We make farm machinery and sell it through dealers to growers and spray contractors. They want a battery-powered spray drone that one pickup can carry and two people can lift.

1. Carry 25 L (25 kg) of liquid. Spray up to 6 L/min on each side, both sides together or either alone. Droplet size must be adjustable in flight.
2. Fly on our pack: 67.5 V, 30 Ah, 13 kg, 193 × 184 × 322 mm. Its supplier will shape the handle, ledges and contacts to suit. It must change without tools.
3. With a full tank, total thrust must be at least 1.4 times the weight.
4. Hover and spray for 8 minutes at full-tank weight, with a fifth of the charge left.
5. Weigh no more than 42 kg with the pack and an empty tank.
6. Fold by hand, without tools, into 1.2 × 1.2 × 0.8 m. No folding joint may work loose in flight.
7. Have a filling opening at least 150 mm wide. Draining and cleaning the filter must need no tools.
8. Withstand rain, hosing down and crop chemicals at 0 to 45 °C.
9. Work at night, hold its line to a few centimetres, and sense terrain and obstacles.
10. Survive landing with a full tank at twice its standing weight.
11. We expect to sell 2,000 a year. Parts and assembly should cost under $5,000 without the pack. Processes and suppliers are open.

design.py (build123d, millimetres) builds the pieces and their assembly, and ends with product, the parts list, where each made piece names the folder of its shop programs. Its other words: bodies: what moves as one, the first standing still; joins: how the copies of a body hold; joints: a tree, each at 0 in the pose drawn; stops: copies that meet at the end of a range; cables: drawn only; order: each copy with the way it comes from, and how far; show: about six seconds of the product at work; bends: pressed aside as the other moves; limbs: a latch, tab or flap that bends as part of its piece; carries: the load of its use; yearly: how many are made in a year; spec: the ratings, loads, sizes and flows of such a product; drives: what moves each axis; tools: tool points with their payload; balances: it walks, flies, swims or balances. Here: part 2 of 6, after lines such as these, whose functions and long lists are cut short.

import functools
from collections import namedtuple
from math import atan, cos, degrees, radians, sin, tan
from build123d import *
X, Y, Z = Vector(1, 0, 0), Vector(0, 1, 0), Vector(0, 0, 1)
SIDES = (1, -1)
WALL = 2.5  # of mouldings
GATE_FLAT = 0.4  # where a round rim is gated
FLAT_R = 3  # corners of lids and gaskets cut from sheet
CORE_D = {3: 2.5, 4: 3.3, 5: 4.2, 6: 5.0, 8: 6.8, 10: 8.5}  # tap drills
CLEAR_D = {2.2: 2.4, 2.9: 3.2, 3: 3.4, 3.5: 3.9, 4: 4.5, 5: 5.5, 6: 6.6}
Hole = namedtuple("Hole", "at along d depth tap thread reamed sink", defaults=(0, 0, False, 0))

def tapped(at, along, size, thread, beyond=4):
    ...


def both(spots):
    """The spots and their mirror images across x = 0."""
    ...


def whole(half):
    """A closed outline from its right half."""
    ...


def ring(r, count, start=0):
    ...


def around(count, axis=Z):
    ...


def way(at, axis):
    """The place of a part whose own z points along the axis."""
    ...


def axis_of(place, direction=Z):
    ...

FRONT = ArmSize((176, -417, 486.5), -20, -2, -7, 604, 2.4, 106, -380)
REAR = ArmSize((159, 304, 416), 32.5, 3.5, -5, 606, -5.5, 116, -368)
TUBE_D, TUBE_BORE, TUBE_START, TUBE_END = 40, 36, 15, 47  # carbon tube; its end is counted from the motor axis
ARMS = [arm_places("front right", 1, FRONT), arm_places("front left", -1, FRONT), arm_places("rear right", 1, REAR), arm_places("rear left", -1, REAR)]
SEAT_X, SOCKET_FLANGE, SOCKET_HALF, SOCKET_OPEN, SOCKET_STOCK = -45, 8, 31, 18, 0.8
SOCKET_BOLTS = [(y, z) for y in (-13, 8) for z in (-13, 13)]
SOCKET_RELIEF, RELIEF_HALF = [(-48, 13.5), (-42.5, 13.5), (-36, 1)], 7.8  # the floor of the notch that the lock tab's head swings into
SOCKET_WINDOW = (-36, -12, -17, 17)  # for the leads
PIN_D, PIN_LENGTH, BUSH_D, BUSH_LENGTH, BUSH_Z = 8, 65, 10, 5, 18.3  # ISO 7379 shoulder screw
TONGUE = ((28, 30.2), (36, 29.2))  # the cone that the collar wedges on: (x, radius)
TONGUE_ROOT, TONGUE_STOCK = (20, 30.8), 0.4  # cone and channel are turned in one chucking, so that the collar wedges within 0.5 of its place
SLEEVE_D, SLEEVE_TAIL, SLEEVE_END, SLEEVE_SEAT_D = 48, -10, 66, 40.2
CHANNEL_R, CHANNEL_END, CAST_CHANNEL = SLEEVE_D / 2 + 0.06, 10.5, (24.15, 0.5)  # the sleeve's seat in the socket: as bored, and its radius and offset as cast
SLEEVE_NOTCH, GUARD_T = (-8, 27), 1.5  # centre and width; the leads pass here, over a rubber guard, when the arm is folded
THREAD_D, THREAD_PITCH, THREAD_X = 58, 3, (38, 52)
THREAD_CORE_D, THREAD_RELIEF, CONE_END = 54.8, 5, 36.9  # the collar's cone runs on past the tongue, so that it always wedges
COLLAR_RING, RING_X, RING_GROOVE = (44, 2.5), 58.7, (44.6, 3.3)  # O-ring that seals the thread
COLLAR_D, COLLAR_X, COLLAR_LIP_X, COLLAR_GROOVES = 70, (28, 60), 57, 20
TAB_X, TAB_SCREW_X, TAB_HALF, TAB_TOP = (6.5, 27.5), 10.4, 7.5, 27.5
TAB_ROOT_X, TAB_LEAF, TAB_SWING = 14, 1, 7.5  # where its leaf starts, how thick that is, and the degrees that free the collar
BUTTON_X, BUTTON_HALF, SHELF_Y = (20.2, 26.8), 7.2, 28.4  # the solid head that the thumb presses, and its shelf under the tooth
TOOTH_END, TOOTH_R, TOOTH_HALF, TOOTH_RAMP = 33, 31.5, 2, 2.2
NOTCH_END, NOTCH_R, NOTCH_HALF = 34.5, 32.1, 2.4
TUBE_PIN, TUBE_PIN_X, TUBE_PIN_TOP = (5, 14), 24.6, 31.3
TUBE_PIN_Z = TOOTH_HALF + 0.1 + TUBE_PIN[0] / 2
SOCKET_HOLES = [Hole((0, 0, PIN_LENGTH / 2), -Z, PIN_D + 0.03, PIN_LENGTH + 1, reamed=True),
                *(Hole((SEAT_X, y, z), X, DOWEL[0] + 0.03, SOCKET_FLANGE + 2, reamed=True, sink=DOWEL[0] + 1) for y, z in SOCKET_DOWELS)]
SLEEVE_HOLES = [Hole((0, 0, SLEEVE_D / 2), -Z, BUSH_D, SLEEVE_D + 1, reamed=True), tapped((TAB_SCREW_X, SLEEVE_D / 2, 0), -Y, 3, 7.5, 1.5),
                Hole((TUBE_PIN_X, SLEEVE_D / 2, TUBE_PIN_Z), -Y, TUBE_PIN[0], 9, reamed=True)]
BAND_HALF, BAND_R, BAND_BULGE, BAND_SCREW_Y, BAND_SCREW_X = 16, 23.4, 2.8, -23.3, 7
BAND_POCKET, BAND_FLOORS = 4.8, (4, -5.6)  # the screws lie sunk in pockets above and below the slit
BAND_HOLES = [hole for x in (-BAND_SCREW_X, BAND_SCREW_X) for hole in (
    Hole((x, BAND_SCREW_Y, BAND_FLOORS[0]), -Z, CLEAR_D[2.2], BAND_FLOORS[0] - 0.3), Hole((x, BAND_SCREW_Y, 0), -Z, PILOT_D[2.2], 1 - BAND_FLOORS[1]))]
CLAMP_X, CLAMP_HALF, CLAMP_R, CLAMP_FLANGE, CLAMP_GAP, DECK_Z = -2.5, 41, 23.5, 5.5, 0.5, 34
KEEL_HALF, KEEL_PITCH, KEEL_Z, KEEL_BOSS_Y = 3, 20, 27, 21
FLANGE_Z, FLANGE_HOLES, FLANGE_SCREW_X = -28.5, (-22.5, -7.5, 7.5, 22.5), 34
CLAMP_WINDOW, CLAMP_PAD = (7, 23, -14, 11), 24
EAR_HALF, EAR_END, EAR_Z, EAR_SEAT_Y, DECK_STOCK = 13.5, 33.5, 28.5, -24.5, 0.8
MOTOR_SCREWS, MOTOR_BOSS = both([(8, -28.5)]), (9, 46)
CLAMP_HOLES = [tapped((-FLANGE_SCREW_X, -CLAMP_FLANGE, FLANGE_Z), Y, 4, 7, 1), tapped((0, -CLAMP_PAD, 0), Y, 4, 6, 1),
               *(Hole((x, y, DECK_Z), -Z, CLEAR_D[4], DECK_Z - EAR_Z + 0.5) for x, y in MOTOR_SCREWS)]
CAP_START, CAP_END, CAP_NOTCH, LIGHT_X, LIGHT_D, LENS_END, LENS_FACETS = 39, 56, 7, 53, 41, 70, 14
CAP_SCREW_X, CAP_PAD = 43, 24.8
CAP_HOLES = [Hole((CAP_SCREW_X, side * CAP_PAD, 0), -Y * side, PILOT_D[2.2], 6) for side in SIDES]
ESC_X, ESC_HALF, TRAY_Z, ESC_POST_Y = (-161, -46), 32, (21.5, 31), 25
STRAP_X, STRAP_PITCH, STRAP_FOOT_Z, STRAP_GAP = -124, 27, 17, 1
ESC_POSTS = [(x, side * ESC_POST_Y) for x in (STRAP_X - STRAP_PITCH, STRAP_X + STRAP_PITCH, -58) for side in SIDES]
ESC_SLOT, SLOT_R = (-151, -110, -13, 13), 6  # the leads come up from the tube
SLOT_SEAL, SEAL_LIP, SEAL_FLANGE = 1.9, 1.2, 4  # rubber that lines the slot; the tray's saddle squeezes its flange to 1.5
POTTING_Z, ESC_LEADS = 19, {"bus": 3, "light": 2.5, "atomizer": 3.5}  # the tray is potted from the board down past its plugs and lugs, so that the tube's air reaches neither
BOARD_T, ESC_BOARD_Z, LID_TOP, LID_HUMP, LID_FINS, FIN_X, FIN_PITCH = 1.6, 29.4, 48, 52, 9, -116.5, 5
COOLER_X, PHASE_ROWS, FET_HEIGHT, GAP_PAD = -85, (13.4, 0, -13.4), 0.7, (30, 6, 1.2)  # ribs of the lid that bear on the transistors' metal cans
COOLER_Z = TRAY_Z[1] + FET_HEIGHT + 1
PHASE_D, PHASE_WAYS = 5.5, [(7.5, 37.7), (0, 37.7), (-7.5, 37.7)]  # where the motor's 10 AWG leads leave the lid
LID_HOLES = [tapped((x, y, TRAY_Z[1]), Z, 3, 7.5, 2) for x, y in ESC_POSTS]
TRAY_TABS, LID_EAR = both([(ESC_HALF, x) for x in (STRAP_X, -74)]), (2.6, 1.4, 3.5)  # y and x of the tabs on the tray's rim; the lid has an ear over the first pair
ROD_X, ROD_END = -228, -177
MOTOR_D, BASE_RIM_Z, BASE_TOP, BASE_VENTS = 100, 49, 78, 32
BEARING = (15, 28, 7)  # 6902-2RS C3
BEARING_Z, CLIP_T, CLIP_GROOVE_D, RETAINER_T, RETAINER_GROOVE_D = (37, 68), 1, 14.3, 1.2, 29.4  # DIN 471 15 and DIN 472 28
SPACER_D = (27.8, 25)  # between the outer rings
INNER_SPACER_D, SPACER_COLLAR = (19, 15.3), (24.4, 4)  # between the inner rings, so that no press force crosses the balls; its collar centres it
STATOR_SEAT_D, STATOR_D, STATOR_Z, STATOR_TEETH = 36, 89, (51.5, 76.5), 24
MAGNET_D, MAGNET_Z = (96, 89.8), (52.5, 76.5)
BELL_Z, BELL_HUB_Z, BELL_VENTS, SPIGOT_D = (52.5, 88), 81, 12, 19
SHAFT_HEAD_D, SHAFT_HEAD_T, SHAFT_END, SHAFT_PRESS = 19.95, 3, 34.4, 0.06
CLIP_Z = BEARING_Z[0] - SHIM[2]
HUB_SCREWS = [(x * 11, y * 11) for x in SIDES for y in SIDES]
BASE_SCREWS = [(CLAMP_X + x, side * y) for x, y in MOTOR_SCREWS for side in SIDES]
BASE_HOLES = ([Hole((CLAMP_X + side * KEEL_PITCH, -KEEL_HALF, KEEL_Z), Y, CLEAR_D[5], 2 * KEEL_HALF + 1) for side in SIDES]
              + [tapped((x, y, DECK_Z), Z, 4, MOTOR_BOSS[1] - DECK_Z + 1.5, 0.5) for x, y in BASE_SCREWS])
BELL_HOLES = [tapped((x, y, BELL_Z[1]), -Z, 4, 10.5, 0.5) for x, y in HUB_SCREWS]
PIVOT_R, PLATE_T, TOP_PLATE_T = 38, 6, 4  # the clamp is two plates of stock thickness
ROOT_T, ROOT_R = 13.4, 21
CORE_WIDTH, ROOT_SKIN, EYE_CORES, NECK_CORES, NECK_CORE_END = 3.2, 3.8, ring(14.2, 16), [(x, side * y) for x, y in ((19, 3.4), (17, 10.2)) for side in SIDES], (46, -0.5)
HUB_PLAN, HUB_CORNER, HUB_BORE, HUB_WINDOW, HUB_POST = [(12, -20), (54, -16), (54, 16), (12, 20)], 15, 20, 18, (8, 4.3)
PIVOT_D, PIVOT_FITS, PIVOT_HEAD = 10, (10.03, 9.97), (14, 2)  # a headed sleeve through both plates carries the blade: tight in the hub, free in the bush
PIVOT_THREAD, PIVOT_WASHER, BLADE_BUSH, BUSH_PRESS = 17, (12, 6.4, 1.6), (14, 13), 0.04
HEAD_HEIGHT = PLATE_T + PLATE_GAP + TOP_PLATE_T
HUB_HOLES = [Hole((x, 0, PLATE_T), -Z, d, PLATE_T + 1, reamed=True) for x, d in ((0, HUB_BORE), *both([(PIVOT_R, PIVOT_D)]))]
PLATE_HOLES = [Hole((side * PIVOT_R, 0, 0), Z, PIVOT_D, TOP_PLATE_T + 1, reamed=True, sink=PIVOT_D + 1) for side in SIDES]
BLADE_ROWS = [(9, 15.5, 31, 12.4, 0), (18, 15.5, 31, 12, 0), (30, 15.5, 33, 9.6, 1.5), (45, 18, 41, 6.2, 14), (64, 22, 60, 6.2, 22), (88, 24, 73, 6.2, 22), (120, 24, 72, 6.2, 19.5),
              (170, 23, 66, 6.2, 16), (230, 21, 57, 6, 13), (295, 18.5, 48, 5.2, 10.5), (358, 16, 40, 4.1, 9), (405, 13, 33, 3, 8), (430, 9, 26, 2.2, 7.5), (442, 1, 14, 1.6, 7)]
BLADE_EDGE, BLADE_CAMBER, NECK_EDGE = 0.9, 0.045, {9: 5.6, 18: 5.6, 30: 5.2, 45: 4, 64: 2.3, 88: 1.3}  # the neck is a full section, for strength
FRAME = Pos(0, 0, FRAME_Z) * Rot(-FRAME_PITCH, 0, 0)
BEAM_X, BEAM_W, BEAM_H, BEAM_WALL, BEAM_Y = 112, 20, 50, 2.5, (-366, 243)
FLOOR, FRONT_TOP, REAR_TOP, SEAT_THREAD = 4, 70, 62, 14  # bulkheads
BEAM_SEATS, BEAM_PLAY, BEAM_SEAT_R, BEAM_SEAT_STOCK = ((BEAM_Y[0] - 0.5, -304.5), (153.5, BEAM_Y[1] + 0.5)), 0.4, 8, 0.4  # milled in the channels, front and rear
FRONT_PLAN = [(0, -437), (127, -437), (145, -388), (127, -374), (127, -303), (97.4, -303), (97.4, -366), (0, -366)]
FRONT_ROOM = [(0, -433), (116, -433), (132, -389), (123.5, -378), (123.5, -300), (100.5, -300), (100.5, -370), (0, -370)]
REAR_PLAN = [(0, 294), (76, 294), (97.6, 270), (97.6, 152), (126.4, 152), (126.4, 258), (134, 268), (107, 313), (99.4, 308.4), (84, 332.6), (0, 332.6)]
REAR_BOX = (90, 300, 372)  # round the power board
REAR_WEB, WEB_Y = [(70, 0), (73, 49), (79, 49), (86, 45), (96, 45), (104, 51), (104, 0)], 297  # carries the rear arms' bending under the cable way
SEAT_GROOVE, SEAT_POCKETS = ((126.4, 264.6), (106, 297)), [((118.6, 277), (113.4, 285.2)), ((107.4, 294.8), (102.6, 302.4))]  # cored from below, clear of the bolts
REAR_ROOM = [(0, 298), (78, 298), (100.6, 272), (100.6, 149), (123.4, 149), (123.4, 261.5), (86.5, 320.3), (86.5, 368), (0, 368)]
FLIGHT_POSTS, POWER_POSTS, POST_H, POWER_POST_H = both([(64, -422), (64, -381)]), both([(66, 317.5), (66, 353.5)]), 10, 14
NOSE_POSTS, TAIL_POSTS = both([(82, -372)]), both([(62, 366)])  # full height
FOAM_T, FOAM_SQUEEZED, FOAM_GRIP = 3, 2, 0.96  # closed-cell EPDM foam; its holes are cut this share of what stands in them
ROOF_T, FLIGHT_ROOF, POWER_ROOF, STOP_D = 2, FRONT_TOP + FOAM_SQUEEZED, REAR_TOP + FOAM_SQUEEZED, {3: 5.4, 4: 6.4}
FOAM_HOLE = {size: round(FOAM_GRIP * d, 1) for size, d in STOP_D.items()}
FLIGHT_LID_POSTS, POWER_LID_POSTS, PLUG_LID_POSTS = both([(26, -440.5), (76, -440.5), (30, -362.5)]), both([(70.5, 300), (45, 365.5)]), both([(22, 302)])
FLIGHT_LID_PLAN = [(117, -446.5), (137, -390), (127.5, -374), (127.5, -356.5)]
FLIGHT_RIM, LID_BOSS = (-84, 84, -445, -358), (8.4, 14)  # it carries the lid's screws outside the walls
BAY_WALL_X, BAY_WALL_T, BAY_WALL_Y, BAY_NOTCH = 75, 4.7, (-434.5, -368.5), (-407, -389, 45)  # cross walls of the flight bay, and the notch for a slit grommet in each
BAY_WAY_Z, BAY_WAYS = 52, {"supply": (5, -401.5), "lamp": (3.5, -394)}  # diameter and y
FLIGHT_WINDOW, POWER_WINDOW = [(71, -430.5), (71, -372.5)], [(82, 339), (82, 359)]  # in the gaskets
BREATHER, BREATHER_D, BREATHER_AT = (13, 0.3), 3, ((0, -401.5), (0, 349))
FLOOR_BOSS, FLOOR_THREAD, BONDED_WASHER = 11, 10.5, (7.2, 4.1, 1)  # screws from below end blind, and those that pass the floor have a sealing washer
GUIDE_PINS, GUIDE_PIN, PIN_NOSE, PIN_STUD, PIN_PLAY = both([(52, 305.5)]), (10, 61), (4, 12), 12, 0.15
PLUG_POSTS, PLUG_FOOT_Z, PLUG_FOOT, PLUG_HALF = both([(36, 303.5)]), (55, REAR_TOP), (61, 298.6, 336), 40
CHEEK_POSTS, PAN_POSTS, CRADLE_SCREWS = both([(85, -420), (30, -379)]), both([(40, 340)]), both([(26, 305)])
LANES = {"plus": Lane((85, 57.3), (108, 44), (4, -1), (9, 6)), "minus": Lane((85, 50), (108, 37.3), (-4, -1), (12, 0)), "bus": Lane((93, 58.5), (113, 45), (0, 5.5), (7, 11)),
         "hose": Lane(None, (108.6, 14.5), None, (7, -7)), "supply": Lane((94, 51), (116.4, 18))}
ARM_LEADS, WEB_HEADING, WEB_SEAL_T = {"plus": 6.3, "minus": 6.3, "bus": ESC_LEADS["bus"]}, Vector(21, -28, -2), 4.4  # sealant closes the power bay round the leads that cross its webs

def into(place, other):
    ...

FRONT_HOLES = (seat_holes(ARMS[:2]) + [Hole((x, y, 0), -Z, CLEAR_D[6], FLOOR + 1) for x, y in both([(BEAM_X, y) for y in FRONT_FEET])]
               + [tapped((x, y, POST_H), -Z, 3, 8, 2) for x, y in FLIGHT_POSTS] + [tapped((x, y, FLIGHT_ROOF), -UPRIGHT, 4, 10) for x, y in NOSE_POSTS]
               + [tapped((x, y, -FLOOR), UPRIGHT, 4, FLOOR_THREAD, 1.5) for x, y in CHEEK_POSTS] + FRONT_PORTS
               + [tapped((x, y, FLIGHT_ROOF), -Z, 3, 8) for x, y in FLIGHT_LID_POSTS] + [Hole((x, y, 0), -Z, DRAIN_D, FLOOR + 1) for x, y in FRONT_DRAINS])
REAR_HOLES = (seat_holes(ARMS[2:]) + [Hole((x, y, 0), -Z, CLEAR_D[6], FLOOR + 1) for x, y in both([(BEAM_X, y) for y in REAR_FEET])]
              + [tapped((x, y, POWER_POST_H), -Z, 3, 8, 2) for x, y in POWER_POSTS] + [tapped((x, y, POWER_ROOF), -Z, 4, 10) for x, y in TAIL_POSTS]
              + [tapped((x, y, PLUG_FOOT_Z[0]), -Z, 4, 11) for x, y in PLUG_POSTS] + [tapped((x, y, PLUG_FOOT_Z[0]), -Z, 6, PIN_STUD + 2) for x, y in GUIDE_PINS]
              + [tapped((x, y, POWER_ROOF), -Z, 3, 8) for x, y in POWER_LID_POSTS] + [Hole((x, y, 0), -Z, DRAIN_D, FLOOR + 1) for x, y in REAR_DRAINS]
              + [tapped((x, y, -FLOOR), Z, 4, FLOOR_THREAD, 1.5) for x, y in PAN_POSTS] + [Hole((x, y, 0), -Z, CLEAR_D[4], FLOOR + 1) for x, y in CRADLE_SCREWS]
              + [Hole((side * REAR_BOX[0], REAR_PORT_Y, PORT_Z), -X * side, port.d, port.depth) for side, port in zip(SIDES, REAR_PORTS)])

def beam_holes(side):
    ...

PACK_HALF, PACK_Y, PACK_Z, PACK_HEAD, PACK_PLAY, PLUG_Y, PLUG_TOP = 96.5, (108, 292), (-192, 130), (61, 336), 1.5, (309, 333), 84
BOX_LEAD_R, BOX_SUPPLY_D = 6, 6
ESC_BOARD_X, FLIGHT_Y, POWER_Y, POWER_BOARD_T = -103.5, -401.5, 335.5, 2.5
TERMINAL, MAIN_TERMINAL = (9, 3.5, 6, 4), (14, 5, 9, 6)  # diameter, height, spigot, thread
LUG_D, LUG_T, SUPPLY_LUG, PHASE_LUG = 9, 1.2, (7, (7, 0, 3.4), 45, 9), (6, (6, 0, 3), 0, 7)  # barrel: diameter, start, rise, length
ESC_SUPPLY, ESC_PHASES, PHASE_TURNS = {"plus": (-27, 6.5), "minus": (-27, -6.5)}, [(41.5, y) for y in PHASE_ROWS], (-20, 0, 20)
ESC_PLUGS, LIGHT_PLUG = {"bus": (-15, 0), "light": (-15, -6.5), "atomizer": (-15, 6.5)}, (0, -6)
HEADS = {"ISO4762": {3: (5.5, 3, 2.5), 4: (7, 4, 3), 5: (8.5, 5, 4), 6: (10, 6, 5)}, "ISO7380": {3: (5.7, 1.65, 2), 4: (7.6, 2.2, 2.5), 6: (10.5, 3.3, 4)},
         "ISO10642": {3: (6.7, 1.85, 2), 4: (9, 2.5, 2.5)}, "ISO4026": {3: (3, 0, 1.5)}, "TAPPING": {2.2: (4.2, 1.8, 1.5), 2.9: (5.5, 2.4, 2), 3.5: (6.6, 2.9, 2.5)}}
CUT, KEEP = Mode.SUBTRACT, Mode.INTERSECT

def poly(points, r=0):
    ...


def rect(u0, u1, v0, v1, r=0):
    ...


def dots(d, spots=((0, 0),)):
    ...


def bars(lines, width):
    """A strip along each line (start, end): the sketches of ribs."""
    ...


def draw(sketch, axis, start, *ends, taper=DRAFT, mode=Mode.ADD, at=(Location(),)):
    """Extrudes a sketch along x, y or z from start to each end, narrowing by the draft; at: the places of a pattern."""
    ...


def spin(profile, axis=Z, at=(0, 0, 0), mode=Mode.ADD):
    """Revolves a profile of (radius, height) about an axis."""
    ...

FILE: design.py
def tube(outside, inside, z0, z1, axis=Z, at=(0, 0, 0), mode=Mode.ADD):
    spin([(inside / 2, z0), (outside / 2, z0), (outside / 2, z1), (inside / 2, z1)], axis, at, mode)


def drill(holes):
    """Cuts holes; threads are plain at their major diameter, and blind holes end in the drill's point."""
    cutters = []
    for hole in holes:
        r = hole.d / 2
        mouth = [(hole.tap / 2, -0.5), (hole.tap / 2, hole.thread), (r, hole.thread)] if hole.tap else [(r, -0.5)]
        if hole.sink:
            mouth = [(hole.sink / 2 + 0.5, -0.5), (r, hole.sink / 2 - r)]
        profile = poly([(0, -0.5), *mouth, (r, hole.depth), (0, hole.depth + 0.3 * hole.d)])
        cutters.append(way(hole.at, hole.along) * Solid.revolve((Plane.XZ * profile).face(), 360, Axis.Z))
    add(cutters, mode=CUT)


def faceted(corners, radius):
    """The convex body round the corners, grown by the radius so that its creases are rounded."""
    with BuildPart() as hull:
        ConvexPolyhedron(corners)
    return hull.part.solid().offset_3d([], radius, kind=Kind.ARC)


def mirrored(part):
    with BuildPart() as other:
        add(part)
        mirror(about=Plane.YZ, mode=Mode.REPLACE)
    return other.part


# ---------------------------------------------------------------- folding joint and arm
def socket_pocket(top):
    r, offset_y = CAST_CHANNEL
    with BuildPart() as relief:
        draw(rect(SEAT_X - 3, SEAT_X + SOCKET_FLANGE + 1, -RELIEF_HALF, RELIEF_HALF), "y", top, 0)
        draw(poly([*SOCKET_RELIEF, (SOCKET_RELIEF[-1][0], top), (SOCKET_RELIEF[0][0], top)]), "z", -10, 10, taper=0, mode=KEEP)
    with BuildPart() as pocket:
        draw(rect(SEAT_X + SOCKET_FLANGE - 0.2, 12.4, -24.55, 24.55), "y", top, -27, taper=0.75)
        fillet(pocket.edges().filter_by(Axis.X).group_by(Axis.Y)[0], 10)
        with BuildSketch(Plane.YZ):
            with Locations((offset_y, 0)):
                Circle(r)
            Polygon((offset_y, -r), (top, -24.5), (top, 24.5), (offset_y, r), align=None)
        extrude(amount=TONGUE[1][0] + 1)
        add(relief.part)
    return pocket.part


def socket_window():
    with BuildPart() as window:
        draw(rect(*SOCKET_WINDOW, 6), "y", -26, -SOCKET_HALF - 1, taper=2)
    return window.part


def make_hinge_socket(raw=False):
    (x0, r0), (x1, r1) = TONGUE
    h, seat, stock = SOCKET_HALF, SEAT_X - SOCKET_STOCK * raw, TONGUE_STOCK * raw
    with BuildPart() as socket:
        with BuildSketch(Plane.YZ.offset(seat - 1)) as section:
            Polygon((SOCKET_OPEN, 0.5 - h), (SOCKET_OPEN, h - 0.5), (0, h), (-h, h - 0.8), (-h, 0.8 - h), (0, -h), align=None)
            fillet(section.vertices().group_by(Axis.X)[0], 14)
        extrude(amount=x1 + 2 - seat)
        spin([(0, seat - 2), (45, seat - 2), (45, 4), TONGUE_ROOT[::-1], (r0 + stock, x0), (r1 + stock, x1 + stock), (23, x1 + 2 * stock), (0, x1 + 2 * stock)], X, mode=KEEP)
        draw(poly([(seat, 0), (seat + 0.5 * raw, -h - 1), (x1 + 1, -h - 1), (x1 + 1, 10), (22, 10), (13, SOCKET_OPEN + 1), (seat + 0.3 * raw, SOCKET_OPEN + 1)]),
             "z", -h - 2, h + 2, taper=0, mode=KEEP)
        for side in SIDES:
            spin([(0, 27), (9, 27), (9, 30), (7, PIN_LENGTH / 2), (0, PIN_LENGTH / 2)], Z * side)
        draw(rect(-60, 60, -PIN_LENGTH / 2, PIN_LENGTH / 2), "y", 0, 40, -40, taper=0.6, mode=KEEP)
        add(socket_pocket(SOCKET_OPEN + 3), mode=CUT)
        add(socket_window(), mode=CUT)
        if not raw:
            tube(2 * CHANNEL_R, 0, CHANNEL_END, x1 + 1, X, mode=CUT)
            drill(SOCKET_HOLES + [Hole((SEAT_X, y, z), X, CLEAR_D[6], SOCKET_FLANGE + 0.5) for y, z in SOCKET_BOLTS])
    return socket.part


def make_arm_sleeve():
    r, ring_r, (x0, x1) = SLEEVE_D / 2, THREAD_D / 2, THREAD_X
    with BuildPart() as sleeve:
        spin([(TUBE_BORE / 2, SLEEVE_TAIL), (r - 1, SLEEVE_TAIL), (r, SLEEVE_TAIL + 1), (r, x0), (ring_r, x0), (ring_r, x1 - 2), (ring_r - 2, x1), (r, x1),
              (r, SLEEVE_END - 1), (r - 1, SLEEVE_END), (SLEEVE_SEAT_D / 2 + 0.5, SLEEVE_END), (SLEEVE_SEAT_D / 2, SLEEVE_END - 0.5),
              (SLEEVE_SEAT_D / 2, TUBE_START), (TUBE_BORE / 2, TUBE_START)], X)
        tube(SLEEVE_D + 1, RING_GROOVE[0], RING_X - RING_GROOVE[1] / 2, RING_X + RING_GROOVE[1] / 2, X, mode=CUT)
        draw(dots(SLEEVE_NOTCH[1], [(SLEEVE_NOTCH[0], 0)]), "y", 0, r + 1, taper=0, mode=CUT)
        drill(SLEEVE_HOLES)
    return sleeve.part


def make_lock_collar(raw=False):
    (x0, r0), (x1, r1) = TONGUE
    r, end, lip, root = COLLAR_D / 2, COLLAR_X[1], SLEEVE_D / 2 + 0.3, THREAD_D / 2
    cored = [(THREAD_CORE_D / 2 - 0.9, COLLAR_LIP_X), (THREAD_CORE_D / 2 - 0.3, x1), (r1 - 0.5, x1 - 1), (r0 - 0.4, x0)]
    turned = [(root + 0.2, COLLAR_LIP_X), (root + 0.2, COLLAR_LIP_X - THREAD_RELIEF), (root, COLLAR_LIP_X - THREAD_RELIEF), (root, CONE_END), (r0, x0)]
    with BuildPart() as collar:
        spin([(r - 1.5, x0), (r, x0 + 3), (r - 0.35, end - 4.5), (r - 3.5, end - 0.8), (r - 7, end), (lip, end), (lip + 0.06, COLLAR_LIP_X + 0.7), (lip + 0.5, COLLAR_LIP_X), *(cored if raw else turned)], X)
        draw(rect(r - 2, r + 3, -1.8, 1.8), "x", end, x0 + 3, mode=CUT, at=[turn * Rot(180 / COLLAR_GROOVES, 0, 0) for turn in around(COLLAR_GROOVES, X)])
        draw(rect(r1 - 3, NOTCH_R, -NOTCH_HALF, NOTCH_HALF), "x", x0, NOTCH_END, mode=CUT, at=around(COLLAR_GROOVES, X))
    return collar.part


def under_tab():
    """The sleeve, and the room into which the leaf is pressed."""
    leaf = TAB_TOP - TAB_LEAF
    with BuildPart() as room:
        tube(SLEEVE_D, 0, 0, 40, X)
        draw(poly([(TAB_ROOT_X - 0.2, 20), (TAB_ROOT_X, leaf), (30, leaf), (40, leaf + 1), (40, 20)]), "z", -10, 10, taper=0)
    return room.part


def make_lock_tab():
    (x0, x1), flank, end = BUTTON_X, TOOTH_HALF, TOOTH_END + 3
    with BuildPart() as head:
        draw(rect(x0, TOOTH_END, -BUTTON_HALF, BUTTON_HALF), "y", TAB_TOP - TAB_LEAF, TOOTH_R, taper=0.6)
        draw(rect(x1, end, -TAB_HALF - 2, -flank, 1), "y", TOOTH_R, SHELF_Y, taper=0.6, mode=CUT)
        draw(poly([(TOOTH_R - TOOTH_RAMP, flank), (TOOTH_R + 1, flank - TOOTH_RAMP - 1), (TOOTH_R + 1, TAB_HALF), (TOOTH_R - TOOTH_RAMP, TAB_HALF)]), "x", x1, end, taper=0, mode=CUT)
    with BuildPart() as tab:
        draw(rect(*TAB_X, -TAB_HALF, TAB_HALF, 1.5), "y", 22.8, TAB_TOP, taper=2)
        add(head.part)
        draw(rect(TUBE_PIN_X - TUBE_PIN[0] / 2 - 0.7, end, flank, TAB_HALF + 5, 1.5), "y", TOOTH_R + 1, 22.8, taper=0.6, mode=CUT)
        add(under_tab(), mode=CUT)
        spin([(0, 20), (1.7, 20), (1.7, TAB_TOP - 1.7), (3.4, TAB_TOP), (0, TAB_TOP)], Y, (TAB_SCREW_X, 0, 0), CUT)
    return tab.part


def make_notch_guard():
    centre, width = SLEEVE_NOTCH
    with BuildPart() as guard:
        tube(width, width - 2 * GUARD_T, 0, SLEEVE_D, Y, (centre, 0, 0))
        tube(SLEEVE_D, TUBE_BORE - GUARD_T, SLEEVE_TAIL, TUBE_START, X, mode=KEEP)
    return guard.part


def slot(grow=0):
    x0, x1, y0, y1 = ESC_SLOT
    return rect(x0 - grow, x1 + grow, y0 - grow, y1 + grow, SLOT_R + grow)


def make_slot_seal():
    with BuildPart() as lining:
        draw(slot(), "z", 0, TUBE_D, taper=0)
        tube(TUBE_D + 1, TUBE_BORE - 1, *ESC_X, X, mode=KEEP)
    with BuildPart() as seal:
        draw(slot(SEAL_FLANGE), "z", 0, TUBE_D, taper=0)
        tube(TUBE_D + 2 * SLOT_SEAL, TUBE_D, *ESC_X, X, mode=KEEP)
        add(lining.part)
        draw(slot(-SEAL_LIP), "z", 0, TUBE_D, taper=0, mode=CUT)
    return seal.part


def make_arm_tube(size):
    """Carbon tube 40 x 36, bought cut and drilled."""
    pins = [into(user.tip, user.root) * Pos(TUBE_PIN_X, 0, TUBE_PIN_Z) for user in ARMS if user.size is size]
    with BuildPart() as arm:
        tube(TUBE_D, TUBE_BORE, TUBE_START - size.reach, TUBE_END, X)
        draw(slot(), "z", 10, TUBE_D, taper=0, mode=CUT)
        drill([Hole((CLAMP_X, 0, 0), Y * side, 4.2, 22) for side in SIDES])
        drill([Hole(pin.position, axis_of(pin, Y), TUBE_PIN[0] + 0.1, 22) for pin in pins])
        drill([Hole((CAP_SCREW_X, 0, 0), Y * side, CLEAR_D[2.2], 22) for side in SIDES])
        if size is FRONT:
            drill([Hole((ROD_X, 0, 0), -Z, 10, 22)])
        else:
            draw(rect(CAP_START - 2, TUBE_END + 9, -CAP_NOTCH, CAP_NOTCH, 4), "z", -10, -TUBE_D, taper=0, mode=CUT)
    return arm.part


def make_arm_band(raw=False):
    r, back = TUBE_D / 2, BAND_SCREW_Y + BAND_POCKET / 2
    pockets = rect(-30, back, BAND_FLOORS[0], BAND_R) + rect(-30, back, -BAND_R, BAND_FLOORS[1])
    with BuildPart() as band:
        with BuildSketch(mode=Mode.PRIVATE) as section:
            SlotCenterPoint((-BAND_BULGE / 2, 0), (0, 0), 2 * BAND_R)
        draw(section.sketch, "x", 0, BAND_HALF, -BAND_HALF)
        spin([(0, -17), (r + 0.16, -17), (r, 0), (r + 0.16, 17), (0, 17)], X, mode=CUT)
        for side in SIDES:
            draw(rect(-30, -15, -0.8, 0.8), "x", side * 17, 0, taper=0.6, mode=CUT)
            draw(pockets, "x", side * 17, side * (BAND_SCREW_X - BAND_POCKET / 2), taper=0.6, mode=CUT)
        if not raw:
            drill(BAND_HOLES)
    return band.part


def make_motor_clamp(raw=False):
    """One half, on the -y side of the tube; the other is the same piece turned round."""
    h, r, top, under = CLAMP_HALF, TUBE_D / 2, DECK_Z + DECK_STOCK, EAR_Z - DECK_STOCK
    with BuildPart() as ear:
        draw(rect(-EAR_HALF, EAR_HALF, under, top), "y", -KEEL_HALF, -EAR_END)
        tip = ear.edges().group_by(Axis.Y)[0].sort_by(Axis.X)
        fillet([tip[0], tip[-1]], 4)
    with BuildPart() as clamp:
        tube(2 * CLAMP_R, 0, -h - 1, h + 1, X)
        draw(rect(-h - 1, h + 1, r, top), "y", -KEEL_HALF, -KEEL_HALF - 4)
        draw(rect(-h - 1, h + 1, DECK_Z - 4.5, top) + rect(-KEEL_PITCH, KEEL_PITCH, under, top), "y", -KEEL_HALF, 0.5 - KEEL_BOSS_Y)
        add(ear.part)
        draw(dots(11, both([(KEEL_PITCH, KEEL_Z)])), "y", -KEEL_HALF, -KEEL_BOSS_Y, taper=1.5)
        draw(rect(1 - h, h - 1, -DECK_Z, -r, 4), "y", -CLAMP_GAP, -CLAMP_FLANGE, taper=2)
        draw(rect(-6.8, 6.8, -7.5, 7.5, 1), "y", -15, -CLAMP_PAD, taper=3)
        draw(rect(-h, h, -40, 40), "y", -CLAMP_GAP, -EAR_END - 1, taper=1.5, mode=KEEP)
        draw(rect(-50, 50, 0, 40), "y", 0, -KEEL_HALF, taper=0, mode=CUT)
        tube(TUBE_D, 0, -h - 2, h + 2, X, mode=CUT)
        x0, x1, z0, z1 = CLAMP_WINDOW
        draw(rect(x0, x1, z0, z1, 4) + rect(-x1, -x0, z0, z1, 4), "y", -CLAMP_R - 1, -8, taper=3, mode=CUT)
        draw(dots(6.2, both([(KEEL_PITCH, KEEL_Z)])), "y", -KEEL_BOSS_Y, 0, taper=1.2, mode=CUT)
        draw(dots(3.7, [(x, FLANGE_Z) for x in FLANGE_HOLES]) + dots(4.8, [(FLANGE_SCREW_X, FLANGE_Z)]), "y", -CLAMP_FLANGE, 0, taper=2, mode=CUT)
        if not raw:
            draw(rect(-h, h, -EAR_END - 1, 0), "z", DECK_Z, top + 1, taper=0, mode=CUT)
            draw(rect(-h, h, -EAR_END - 1, EAR_SEAT_Y), "z", EAR_Z, under - 1, taper=0, mode=CUT)
            drill(CLAMP_HOLES)
    return clamp.part


def cap_notch():
    with BuildPart() as notch:
        draw(rect(-CAP_NOTCH, CAP_NOTCH, -40, -10), "x", CAP_START - 1, LIGHT_X - 1.2, taper=0.6)
    return notch.part


def make_end_cap(raw=False):
    x, bore = CAP_START, TUBE_D / 2 + 0.15
    with BuildPart() as cap:
        spin([(bore + 0.08, x), (CLAMP_R + 0.3, x), (CLAMP_R, CAP_END), (21.2, CAP_END), (21.1, LIGHT_X), (19.6, LIGHT_X), (19.4, TUBE_END), (bore, TUBE_END)], X)
        draw(rect(-CAP_NOTCH - WALL, CAP_NOTCH + WALL, -38, -21, 2), "x", x, CAP_END - 1)
        draw(rect(22, CAP_PAD + 0.04, -3.5, 3.5), "x", x, 2 * CAP_SCREW_X - x, taper=0.6, at=around(2, X))
        add(cap_notch(), mode=CUT)
        if not raw:
            drill(CAP_HOLES)
    return cap.part


def make_light_lens():
    """Smooth outside, cut in facets inside."""
    foot, waist = LIGHT_X + BOARD_T, CAP_END + 2.5
    facets = [(waist + (LENS_END - WALL - waist) * sin(radians(rise)), *spot)
              for k, rise in enumerate((0, 22, 44, 66)) for spot in ring(19.4 * cos(radians(rise)), LENS_FACETS, 180 / LENS_FACETS * k)]
    with BuildPart() as lens:
        with BuildSketch(Plane.XY):
            with BuildLine():
                Polyline((CAP_END + 3, 22.45), (CAP_END, 22.5), (CAP_END, 21.1), (foot, 21.05), (foot, 19.6), (waist, 19.5), (waist, 0), (LENS_END, 0))
                EllipticalCenterArc((CAP_END + 3, 0), LENS_END - CAP_END - 3, 22.45, start_angle=0, arc_size=90)
            make_face()
        revolve(axis=Axis.X)
        ConvexPolyhedron([*facets, (LENS_END - WALL, 0, 0)], mode=CUT)
    return lens.part


def make_controller_tray():
    (x0, x1), (z0, z1) = ESC_X, TRAY_Z
    with BuildPart() as tray:
        draw(slot(SEAL_FLANGE), "z", z0 + 1, 11)
        tube(2 * z0 + 0.04, 0, x0, x1, X, mode=CUT)
        draw(rect(x0, x1, -ESC_HALF, ESC_HALF, 6), "z", z1, z0, taper=2)
        for x in (x0 + 3.5, STRAP_X + STRAP_PITCH, x1 - 8):
            draw(rect(x - 1, x + 1, -13, 13), "z", z0, 15.5, taper=0.6)
        draw(rect(-4.5, 4.5, -1.6, 1.6, 1.2), "z", z1, z0 + 1, at=[Pos(x, y) for y, x in TRAY_TABS])
        tube(TUBE_D, 0, x0, x1, X, mode=CUT)
        draw(rect(x0 + WALL, x1 - WALL, WALL - ESC_HALF, ESC_HALF - WALL, 3.5), "z", z1, z0 + WALL, mode=CUT)
        draw(dots(7, ESC_POSTS), "z", z0 + WALL, ESC_BOARD_Z)
        draw(dots(CLEAR_D[3] + 0.2, ESC_POSTS), "z", z0, z1, taper=0.6, mode=CUT)
        draw(slot(), "z", z0 + WALL + 0.1, 10, mode=CUT)
    return tray.part


def make_controller_potting(size):
    (x0, x1), (z0, z1) = ESC_X, TRAY_Z
    with BuildPart() as potting:
        draw(rect(x0 + WALL, x1 - WALL, WALL - ESC_HALF, ESC_HALF - WALL, 3.5), "z", z1, z0 + WALL)
        split(bisect_by=Plane.XY.offset(ESC_BOARD_Z), keep=Keep.BOTTOM)
        draw(slot(), "z", z0 + WALL + 0.1, TUBE_D / 2 + SLOT_SEAL + 0.1)
        draw(slot(-SEAL_LIP - 0.3), "z", z0 + WALL, POTTING_Z)
        draw(dots(7, ESC_POSTS), "z", z0 + WALL, ESC_BOARD_Z, mode=CUT)
        for seat in map(supply_seat, ESC_SUPPLY):
            tube(TERMINAL[0], 0, 0, TERMINAL[1] + LUG_T + HEADS["ISO7380"][4][1], -Z, seat.position, CUT)
            add(seat * Pos(0, 0, TERMINAL[1]) * make_lug(SUPPLY_LUG), mode=CUT)
        for plug, (x, y) in ESC_PLUGS.items():
            if size is REAR or plug != "atomizer":
                tube(ESC_LEADS[plug], 0, POTTING_Z, ESC_BOARD_Z, Z, (ESC_BOARD_X + x, y, 0), CUT)
    return potting.part


def lid_body(wall):
    (x0, x1), z = ESC_X, TRAY_Z[1]
    h = ESC_HALF - 0.3 - wall
    with BuildPart() as body:
        draw(poly([(x0 + wall, z), (x1 - wall, z), (x1 - 0.3 - wall, z + 11 - wall / 2), (x1 - 6, LID_TOP - 3 - wall), (x1 - 26, LID_TOP - wall),
                   (FIN_X - 3.4 - wall, LID_TOP - wall), (FIN_X - 3.8 - wall, LID_HUMP - wall),
                   (x0 + 9 + wall / 2, LID_HUMP - wall), (x0 + 1 + wall, z + 10 - wall / 2), (x0 + 0.05 + wall, z + 2.5)]), "y", -40, 40, taper=0)
        draw(poly(whole([(h, z), (h - 0.6, LID_TOP - 5 - wall / 2), (h - 6, LID_HUMP + 1)])), "x", x0 - 1, x1 + 1, taper=0, mode=KEEP)
        draw(rect(x0 + wall, x1 - wall, -h - 0.2, h + 0.2, 6 - wall), "z", z, LID_HUMP + 1, mode=KEEP)
    return body.part


def lid_notch():
    with BuildPart() as notch:
        draw(rect(ESC_X[1] - 6, ESC_X[1] + 1, -15, 15), "z", TRAY_Z[1], TRAY_Z[1] + 10.5, taper=3)
    return notch.part


def make_controller_lid(raw=False):
    with BuildPart() as posts:
        for x, y in ESC_POSTS:
            draw(rect(-4.3, 4.3, -4.3, 14, 2.5), "z", LID_HUMP, TRAY_Z[1], taper=2, at=[Pos(x, y) * Rot(0, 0, 180 * (y < 0))])
        add(lid_body(1), mode=KEEP)
    with BuildPart() as lid:
        add(lid_body(0))
        for k in range(LID_FINS):
            x, top = FIN_X + FIN_PITCH * k, LID_HUMP - 1.2 * max(k - 6, 0)
            loft([Pos(0, 0, LID_TOP - 1) * rect(x - 1.5, x + 1.5, -28.6, 28.6), Pos(0, 0, top) * rect(x - 1.2, x + 1.2, -26, 26)])
        half, proud, height = LID_EAR
        draw(rect(-half, half, -proud, proud), "z", TRAY_Z[1], TRAY_Z[1] + height, taper=6, at=[Pos(x, y) for y, x in TRAY_TABS[:2]])
        add(lid_body(2), mode=CUT)
        add(posts.part)
        draw(rect(-15.4, 15.4, -3.4, 3.4, 1), "z", LID_TOP - 1, COOLER_Z, taper=1.5, at=[Pos(COOLER_X, y) for y in PHASE_ROWS])
        add(lid_notch(), mode=CUT)
        if not raw:
            drill(LID_HOLES)
    return lid.part


def make_lead_sealant():
    with BuildPart() as plug:
        add(lid_notch())
        add(lid_body(0), mode=KEEP)
        draw(dots(PHASE_D, PHASE_WAYS), "x", ESC_X[1] - 7, ESC_X[1] + 1, taper=0, mode=CUT)
        split(bisect_by=Plane.YZ.offset(ESC_X[1] - WALL))
    return plug.part


def make_gap_pad():
    with BuildPart() as pad:
        Box(*GAP_PAD, align=(Align.CENTER, Align.CENTER, Align.MAX))
    return pad.part


def strap_room():
    """The tube's seat, open upward, and the V between the legs."""
    r = TUBE_D / 2
    with BuildPart() as room:
        with BuildSketch(Plane.YZ):
            Circle(r)
            Polygon((-r, 0), (r, 0), (r + 0.4, 22), (-r - 0.4, 22), align=None)
        extrude(amount=40, both=True)
        draw(poly(whole([(3, -11), (16, 22)])), "y", -40, 40, taper=0)
    return room.part


def make_controller_strap():
    top, r = TRAY_Z[0] - STRAP_GAP, TUBE_D / 2 + 3
    feet = [(x * STRAP_PITCH, y * ESC_POST_Y) for x in SIDES for y in SIDES]
    with BuildPart() as strap:
        with BuildSketch(Plane.YZ):
            Circle(r)
            Polygon((-r, 0), (r, 0), (r + 0.4, top), (-r - 0.4, top), align=None)
        extrude(amount=40, both=True)
        draw(poly(whole([(12, -24), (14, -11), (25, top)])), "y", -40, 40, taper=0, mode=KEEP)
        for x, y in feet:
            draw(rect(x * 0.85 - 9, x * 0.85 + 9, y - 6, y + 6, 2), "z", top, STRAP_FOOT_Z)
        add(strap_room(), mode=CUT)
        draw(dots(CLEAR_D[3] + 0.1, feet), "z", STRAP_FOOT_Z, top + 1, taper=0.6, mode=CUT)
    return strap.part


def make_rod_antenna():
    with BuildPart() as rod:
        tube(TUBE_D + 4, 0, -3.5, 3.5, X)
        draw(rect(-30, 30, 6, 30), "x", -5, 5, taper=0, mode=CUT)
        spin([(0, -15), (10, -15), (9, -23), (5.5, -31), (4.5, ROD_END + 3), (2.5, ROD_END), (0, ROD_END)])
        tube(TUBE_D, 0, -15, 15, X, mode=CUT)
    return rod.part


# ---------------------------------------------------------------- motor and rotor
def base_room():
    r = MOTOR_D / 2
    return [(STATOR_SEAT_D / 2 + 2.4, DECK_Z + 3), (r - 11.2, DECK_Z + 3), (r - 2.8, BASE_RIM_Z + 0.5), (r - 2.7, BASE_RIM_Z + 2.5)]


def make_motor_base(raw=False):
    r, seat, bore, stock = MOTOR_D / 2, STATOR_SEAT_D / 2, BEARING[1] / 2, 0.5 * raw
    groove = BEARING_Z[1] + BEARING[2]
    if raw:
        inside = [(seat + 0.9, STATOR_Z[0] + stock), (seat + 0.4, BASE_TOP), (bore - 0.3, BASE_TOP), (bore - 1.1, BEARING_Z[0] + stock)]
    else:
        inside = [(seat, STATOR_Z[0]), (seat, BASE_TOP - 0.5), (seat - 0.5, BASE_TOP), (bore + 0.5, BASE_TOP), (bore, BASE_TOP - 0.5), (bore, groove + RETAINER_T + 0.1),
                  (RETAINER_GROOVE_D / 2, groove + RETAINER_T + 0.1), (RETAINER_GROOVE_D / 2, groove), (bore, groove), (bore, BEARING_Z[0])]
    with BuildPart() as base:
        spin([(12, DECK_Z), (r - 9.5, DECK_Z), (r, BASE_RIM_Z), (r - 0.1, BASE_RIM_Z + 2.5), *reversed(base_room()), (seat + 2, STATOR_Z[0] + stock), *inside, (12.2, BEARING_Z[0] + stock)])
        for side in SIDES:
            x = CLAMP_X + side * KEEL_PITCH
            draw(rect(x - 5.3, x + 5.3, -KEEL_HALF, KEEL_HALF), "z", DECK_Z, KEEL_Z - 5.3, taper=0.6)
        draw(dots(MOTOR_BOSS[0], BASE_SCREWS), "z", DECK_Z + 1, MOTOR_BOSS[1], taper=3)
        draw(rect(r - 8.8, r - 2.9, -2.7, 2.7), "z", DECK_Z, BASE_RIM_Z + 1, taper=1.5, mode=CUT, at=[Rot(0, 0, 360 * k / BASE_VENTS) for k in range(-14, 15)])
        draw(rect(-46, -32, -12, 12, 3), "z", DECK_Z, BASE_RIM_Z + 1, taper=1.5, mode=CUT)  # for the phase leads
        draw(rect(r - GATE_FLAT, r + 1, -10, 10), "z", DECK_Z, BASE_TOP, taper=0, mode=CUT)
        if not raw:
            drill(BASE_HOLES)
    return base.part


def bell_room(raw):
    r, (z0, _) = MAGNET_D[0] / 2, BELL_Z
    skirt = [(r - 0.3, z0), (r - 0.9, MAGNET_Z[1] - 0.5), (r - 1.4, MAGNET_Z[1] - 0.5)] if raw else [(r + 0.5, z0), (r, z0 + 0.5), (r, MAGNET_Z[1]), (r - 1.4, MAGNET_Z[1])]
    return [*skirt, (r - 1.5, 77.6), (43, 81), (23, 82.5), (21, BELL_HUB_Z), (SPIGOT_D / 2 + 0.4, BELL_HUB_Z)]


def make_motor_bell(raw=False):
    r, (z0, z1), foot = MOTOR_D / 2, BELL_Z, BEARING_Z[1] + BEARING[2] - 0.5 * raw
    bore = [(BEARING[0] / 2 - 0.4, foot), (BEARING[0] / 2 - 0.9, z1)] if raw else [(BEARING[0] / 2, foot), (BEARING[0] / 2, z1)]
    with BuildPart() as bell:
        spin([*bell_room(raw), (SPIGOT_D / 2, foot), *bore, (21, z1), (23, 85.5), (44.5, 83.5), (r - 0.4, 77.5), (r, z0)])
        draw(rect(40.5, 47.2, -8.5, 8.5), "z", 85, 78.4, taper=3, mode=CUT, at=around(BELL_VENTS))
        if not raw:
            drill(BELL_HOLES)
    return bell.part

def make_motor_shaft():
    r, top, foot = BEARING[0] / 2, BELL_Z[1], BEARING_Z[1] + BEARING[2]
    groove, head = CLIP_Z - CLIP_T - 0.1, SHAFT_HEAD_D / 2
    with BuildPart() as shaft:
        spin([(0, SHAFT_END + 2), (1.15, SHAFT_END), (r - 0.5, SHAFT_END), (r, SHAFT_END + 0.5), (r, groove), (CLIP_GROOVE_D / 2, groove), (CLIP_GROOVE_D / 2, CLIP_Z), (r, CLIP_Z),
              (r, foot + 1), (r + SHAFT_PRESS / 2, foot + 2), (r + SHAFT_PRESS / 2, top), (head, top), (head, top + SHAFT_HEAD_T), (0, top + SHAFT_HEAD_T)])
    return shaft.part


def make_bearing_spacer():
    with BuildPart() as spacer:
        tube(*SPACER_D, BEARING_Z[0] + BEARING[2], BEARING_Z[1])
    return spacer.part


def make_inner_spacer():
    (outside, inside), (collar, width), z0, z1 = INNER_SPACER_D, SPACER_COLLAR, BEARING_Z[0] + BEARING[2], BEARING_Z[1]
    r, bore = outside / 2, inside / 2
    with BuildPart() as spacer:
        spin([(bore, z0), (r, z0), (r, z0 + 2), (collar / 2, z0 + 2), (collar / 2, z0 + 2 + width), (r, z0 + 2 + width), (r, z1), (bore + 0.5, z1), (bore, z1 - 0.5)])
    return spacer.part


def make_stator():
    (z0, z1), r = STATOR_Z, STATOR_D / 2
    with BuildPart() as stator:
        spin([(STATOR_SEAT_D / 2 + 0.02, z0), (21, z0), (21, z0 + 7), (25, z0 + 7), (25, z0), (30, z0), (30, z1), (25, z1), (25, z1 - 7), (21, z1 - 7), (21, z1), (STATOR_SEAT_D / 2 + 0.02, z1)])
        with PolarLocations(36, STATOR_TEETH), Locations((0, 0, (z0 + z1) / 2)):
            Box(13.2, 6.6, z1 - z0 + 6)
        tube(STATOR_D, 2 * r - 4, z0, z1)
    return stator.part


def make_magnet_ring():
    with BuildPart() as magnets:
        tube(MAGNET_D[0] - 0.04, MAGNET_D[1], *MAGNET_Z)
    return magnets.part


def hub_outline():
    return poly(whole(HUB_PLAN), HUB_CORNER)


def make_rotor_hub():
    with BuildPart() as hub:
        draw(hub_outline() - dots(CLEAR_D[4], HUB_SCREWS), "z", 0, PLATE_T, taper=0)
        drill(HUB_HOLES)
    return hub.part


def make_hub_plate():
    with BuildPart() as plate:
        draw(hub_outline() - dots(HUB_WINDOW) - dots(CLEAR_D[4], HUB_SCREWS), "z", 0, TOP_PLATE_T, taper=0)
        drill(PLATE_HOLES)
    return plate.part


def make_pivot_sleeve():
    (tight, free), (head, height), top = (d / 2 for d in PIVOT_FITS), PIVOT_HEAD, HEAD_HEIGHT
    with BuildPart() as sleeve:
        spin([(0, -height), (head / 2, -height), (head / 2, 0), (tight, 0), (tight, PLATE_T - 1), (free, PLATE_T), (free, top - 0.5), (free - 0.5, top), (0, top)])
        drill([tapped((0, 0, top), -Z, 6, PIVOT_THREAD, top + height - PIVOT_THREAD)])
    return sleeve.part


def blade_lines(row, hand):
    """Upper face, camber line and lower face of one section, from the leading edge back. hand 1 turns anticlockwise seen from above."""
    x, lead, chord, thickness, pitch = row
    slope, edge, lines = tan(radians(pitch)), NECK_EDGE.get(x, BLADE_EDGE), []
    for face in (1, 0, -1):
        points = []
        for t in (0, 0.06, 0.18, 0.35, 0.55, 0.78, 1):
            y = lead - t * chord * cos(radians(pitch))
            swell = t ** 0.5 * (1 - t) ** 1.2 / 0.357
            camber = 4 * BLADE_CAMBER * chord * t * (1 - t) * min(pitch / 8, 1)
            points.append(Vector(x, hand * y, y * slope + camber + face * (edge + (thickness - edge) * swell) / 2))
        lines.append(points)
    return lines


def blade_curve(points):
    return Edge.make_spline(points, parameters=[0, 0.08, 0.2, 0.37, 0.56, 0.78, 1])


def solid_blade(hand):
    sections = []
    for row in BLADE_ROWS:
        upper, _, lower = blade_lines(row, hand)
        sections.append(Face(Wire([blade_curve(upper), Edge.make_line(upper[-1], lower[-1]), blade_curve(lower), Edge.make_line(lower[0], upper[0])])))
    with BuildPart() as blade:
        upper_half = [(ROOT_R - 0.2, ROOT_T / 2 - 2), (ROOT_R - 4, ROOT_T / 2), (0, ROOT_T / 2)]
        spin([*((r, -z) for r, z in reversed(upper_half)), (ROOT_R, 0), *upper_half], Z)
        draw(rect(-ROOT_R - 1, GATE_FLAT - ROOT_R, -10, 10), "z", -ROOT_T, ROOT_T, taper=0, mode=CUT)
        loft(sections)
        tube(BLADE_BUSH[0] - BUSH_PRESS, 0, -ROOT_T, ROOT_T, mode=CUT)
    return blade.part


def root_cores():
    floor, (end, low) = ROOT_T / 2 - ROOT_SKIN, NECK_CORE_END
    with BuildSketch() as slots:
        for x, y in NECK_CORES:
            SlotCenterPoint(((x + end) / 2, y), (x, y), CORE_WIDTH)
    with BuildPart() as cores:
        draw(slots.sketch, "z", -ROOT_T / 2, ROOT_T / 2, taper=0.6)
        draw(poly([(0, -ROOT_T), (0, floor), (ROOT_R - 6, floor), (end + 2, low), (end + 2, -ROOT_T)]), "y", -ROOT_R, ROOT_R, taper=0, mode=KEEP)
        draw(dots(CORE_WIDTH, EYE_CORES), "z", -ROOT_T / 2, floor, taper=0.6)
    return cores.part


def make_blade(hand):
    with BuildPart() as blade:
        add(solid_blade(hand))
        add(root_cores(), mode=CUT)
    return blade.part


# ---------------------------------------------------------------- frame and landing gear
def make_side_beam(side):
    w = BEAM_W / 2
    with BuildPart() as beam:
        draw(rect(-w, w, 0, BEAM_H) - rect(BEAM_WALL - w, w - BEAM_WALL, BEAM_WALL, BEAM_H - BEAM_WALL), "y", *BEAM_Y, taper=0)
        drill(beam_holes(side))
    return beam.part


def cut_seats(arms):
    draw(rect(-90, 30, -60, 60), "x", SEAT_X, SEAT_X + 20, taper=0, mode=CUT, at=[into(FRAME, arm.root) for arm in arms])


def front_room():
    with BuildPart() as room:
        draw(poly(whole(FRONT_ROOM[1:-1])), "z", FRONT_TOP, 0, taper=1.1)
    return room.part


def beam_seats(end, raw):
    """Cast with stock on the floor, and milled square, so that the beams lie flat and free of the walls' draft."""
    (y0, y1), half, r = BEAM_SEATS[end], BEAM_W / 2 + BEAM_PLAY, BEAM_SEAT_R
    sides = [Pos(side * BEAM_X, 0, 0) for side in SIDES]
    if raw:
        draw(rect(-half - 1, half + 1, y0, y1), "z", -1, BEAM_SEAT_STOCK, at=sides)
    else:
        draw(rect(-half, half, y0 - r, y1 + r, r), "z", 0, BEAM_H, taper=0, mode=CUT, at=sides)


def bay_wall():
    y0, y1, floor = BAY_NOTCH
    with BuildPart() as wall:
        draw(rect(-BAY_WALL_T / 2, BAY_WALL_T / 2, *BAY_WALL_Y), "z", 0, FRONT_TOP, taper=0.7)
        draw(rect(-5, 5, y0, y1), "z", FRONT_TOP, floor, mode=CUT)
    return wall.part


def make_bay_grommet(side):
    """Slides down into the cross wall's notch, and the lid's gasket closes over it."""
    y0, y1, floor = BAY_NOTCH
    with BuildPart() as grommet:
        draw(rect(-3.3, 3.3, y0 - 2, y1 + 2), "z", floor - 2, FRONT_TOP, taper=0)
        add(bay_wall(), mode=CUT)
        for lead, (d, y) in BAY_WAYS.items():
            if side > 0 or lead == "lamp":
                tube(d, 0, -4, 4, X, (0, y, BAY_WAY_Z), CUT)
    return grommet.part


def make_front_bulkhead(raw=False):
    boss, depth = LID_BOSS
    with BuildPart() as bulkhead:
        draw(poly(whole(FRONT_PLAN[1:-1])), "z", FRONT_TOP, -FLOOR, taper=0.7)
        draw(rect(*FLIGHT_RIM, FLAT_R), "z", FRONT_TOP, FRONT_TOP - FLOOR)
        draw(rect(-boss / 2, boss / 2, -boss / 2, 8, 2.5), "z", FRONT_TOP, FRONT_TOP - depth, taper=0.7, at=[Pos(x, y) * Rot(0, 0, 180 * (y > FLIGHT_Y)) for x, y in FLIGHT_LID_POSTS])
        cut_seats(ARMS[:2])
        add(front_room(), mode=CUT)
        add([Pos(side * BAY_WALL_X, 0, 0) * bay_wall() for side in SIDES])
        draw(bars([((x, -433), (x, -369)) for x in (-48, 0, 48)], 3), "z", 0, 7, taper=3)
        draw(dots(8, FLIGHT_POSTS), "z", 0, POST_H, taper=3)
        draw(dots(10, CHEEK_POSTS), "z", 0, FLOOR_BOSS, taper=3)
        draw(rect(-8, 5, -4.6, 4.6, 3), "z", 0, FRONT_TOP, taper=0.7, at=[Pos(x, y) * Rot(0, 0, 180 * (x < 0)) for x, y in NOSE_POSTS])
        draw(dots(STOP_D[3], FLIGHT_LID_POSTS) + dots(STOP_D[4], NOSE_POSTS), "z", FRONT_TOP, FLIGHT_ROOF)
        beam_seats(0, raw)
        if not raw:
            drill(FRONT_HOLES)
    return bulkhead.part


def rear_web():
    with BuildPart() as web:
        draw(poly(REAR_WEB), "y", WEB_Y - 4, WEB_Y + 4, taper=0)
        draw(rect(60, 120, WEB_Y - 3.4, WEB_Y + 3.4), "z", 0, REAR_TOP, mode=KEEP)
        add(rear_room(), mode=KEEP)
    return web.part


def rear_room():
    with BuildPart() as room:
        draw(poly(whole(REAR_ROOM[1:-1])), "z", REAR_TOP, 0, taper=1.2)
    return room.part


def make_rear_bulkhead(raw=False):
    with BuildPart() as bulkhead:
        draw(poly(whole(REAR_PLAN[1:-1])), "z", -FLOOR, REAR_TOP, taper=0.7)
        cut_seats(ARMS[2:])
        draw(rect(-REAR_BOX[0], *REAR_BOX), "z", -FLOOR, REAR_TOP, taper=0.7)
        draw(bars([[(side * x, y) for x, y in pocket] for pocket in SEAT_POCKETS for side in SIDES], 5.6), "z", -FLOOR, 18, taper=2, mode=CUT)
        draw(bars([[(side * x, y) for x, y in SEAT_GROOVE] for side in SIDES], 4.4), "z", -FLOOR, 1, taper=3, mode=CUT)
        add(rear_room(), mode=CUT)
        draw(poly([(148, 22), (215, REAR_TOP + 1), (148, REAR_TOP + 1)]), "x", -130, 130, taper=0, mode=CUT)
        add([rear_web(), mirrored(rear_web())])
        draw(bars([((0, 297), (0, 369))], 3), "z", 0, 5, taper=3)
        draw(dots(8.5, POWER_POSTS), "z", 0, POWER_POST_H, taper=3)
        draw(dots(10, PAN_POSTS), "z", 0, FLOOR_BOSS, taper=3)
        draw(dots(10.6, TAIL_POSTS + POWER_LID_POSTS), "z", 0, REAR_TOP, taper=0.6)
        draw(dots(STOP_D[3], POWER_LID_POSTS) + dots(STOP_D[4], TAIL_POSTS), "z", REAR_TOP, POWER_ROOF)
        for posts, d, web in ((PLUG_POSTS, 10, 9), (GUIDE_PINS, 12.6, 10)):
            draw(bars([((x, 296), (x, y)) for x, y in posts], web), "z", 0, PLUG_FOOT_Z[0], taper=0.7)
            draw(dots(d, posts), "z", 0, PLUG_FOOT_Z[0], taper=0.7)
        draw(dots(6, PLUG_POSTS), "z", -FLOOR, 20, taper=2, mode=CUT)
        draw(dots(7.4, GUIDE_PINS + TAIL_POSTS + POWER_LID_POSTS), "z", -FLOOR, 38, taper=1.7, mode=CUT)
        draw(dots(CORE_D[6] - 0.5, GUIDE_PINS), "z", PLUG_FOOT_Z[0], 38, mode=CUT)
        beam_seats(1, raw)
        if not raw:
            drill(REAR_HOLES)
    return bulkhead.part


def make_web_sealant(side):
    leads = ARM_LEADS | {"supply": BAY_WAYS["supply"][0] if side > 0 else BOX_SUPPLY_D}
    with BuildPart() as sealant:
        draw(rect(REAR_ROOM[1][0] - 0.5, 110, WEB_Y - WEB_SEAL_T / 2, WEB_Y + WEB_SEAL_T / 2), "z", 40, REAR_TOP, taper=0)
        add(rear_room(), mode=KEEP)
        add(rear_web(), mode=CUT)
        for lane, d in leads.items():
            x, z = LANES[lane].web
            tube(d, 0, -8, 8, WEB_HEADING, (x, WEB_Y, z), CUT)
    return sealant.part if side > 0 else mirrored(sealant.part)


def flat_piece(outline, holes, thickness, *windows):
    """holes: (diameter, spots); windows: the corners of each cut-out."""
    with BuildPart() as plate:
        with BuildSketch():
            add(poly(outline, FLAT_R))
            for d, spots in holes:
                add(dots(d, spots), mode=CUT)
            for window in windows:
                add(poly(window, FLAT_R), mode=CUT)
        extrude(amount=thickness)
    return plate.part


FLIGHT_LID = (whole(FLIGHT_LID_PLAN), [(CLEAR_D[3], FLIGHT_LID_POSTS), (5, NOSE_POSTS), (BREATHER_D, BREATHER_AT[:1])], ROOF_T)
FLIGHT_GASKET = (whole([(FLIGHT_RIM[1] + 5, y) for _, y in (FLIGHT_LID_PLAN[0], FLIGHT_LID_PLAN[-1])]), [(FOAM_HOLE[3], FLIGHT_LID_POSTS), (FOAM_HOLE[4], NOSE_POSTS)], FOAM_T, whole(FLIGHT_WINDOW))
PLUG_WINDOW = whole([(PLUG_HALF + 0.3, PLUG_Y[0] - 0.3), (PLUG_HALF + 0.3, PLUG_Y[1] + 0.3)])
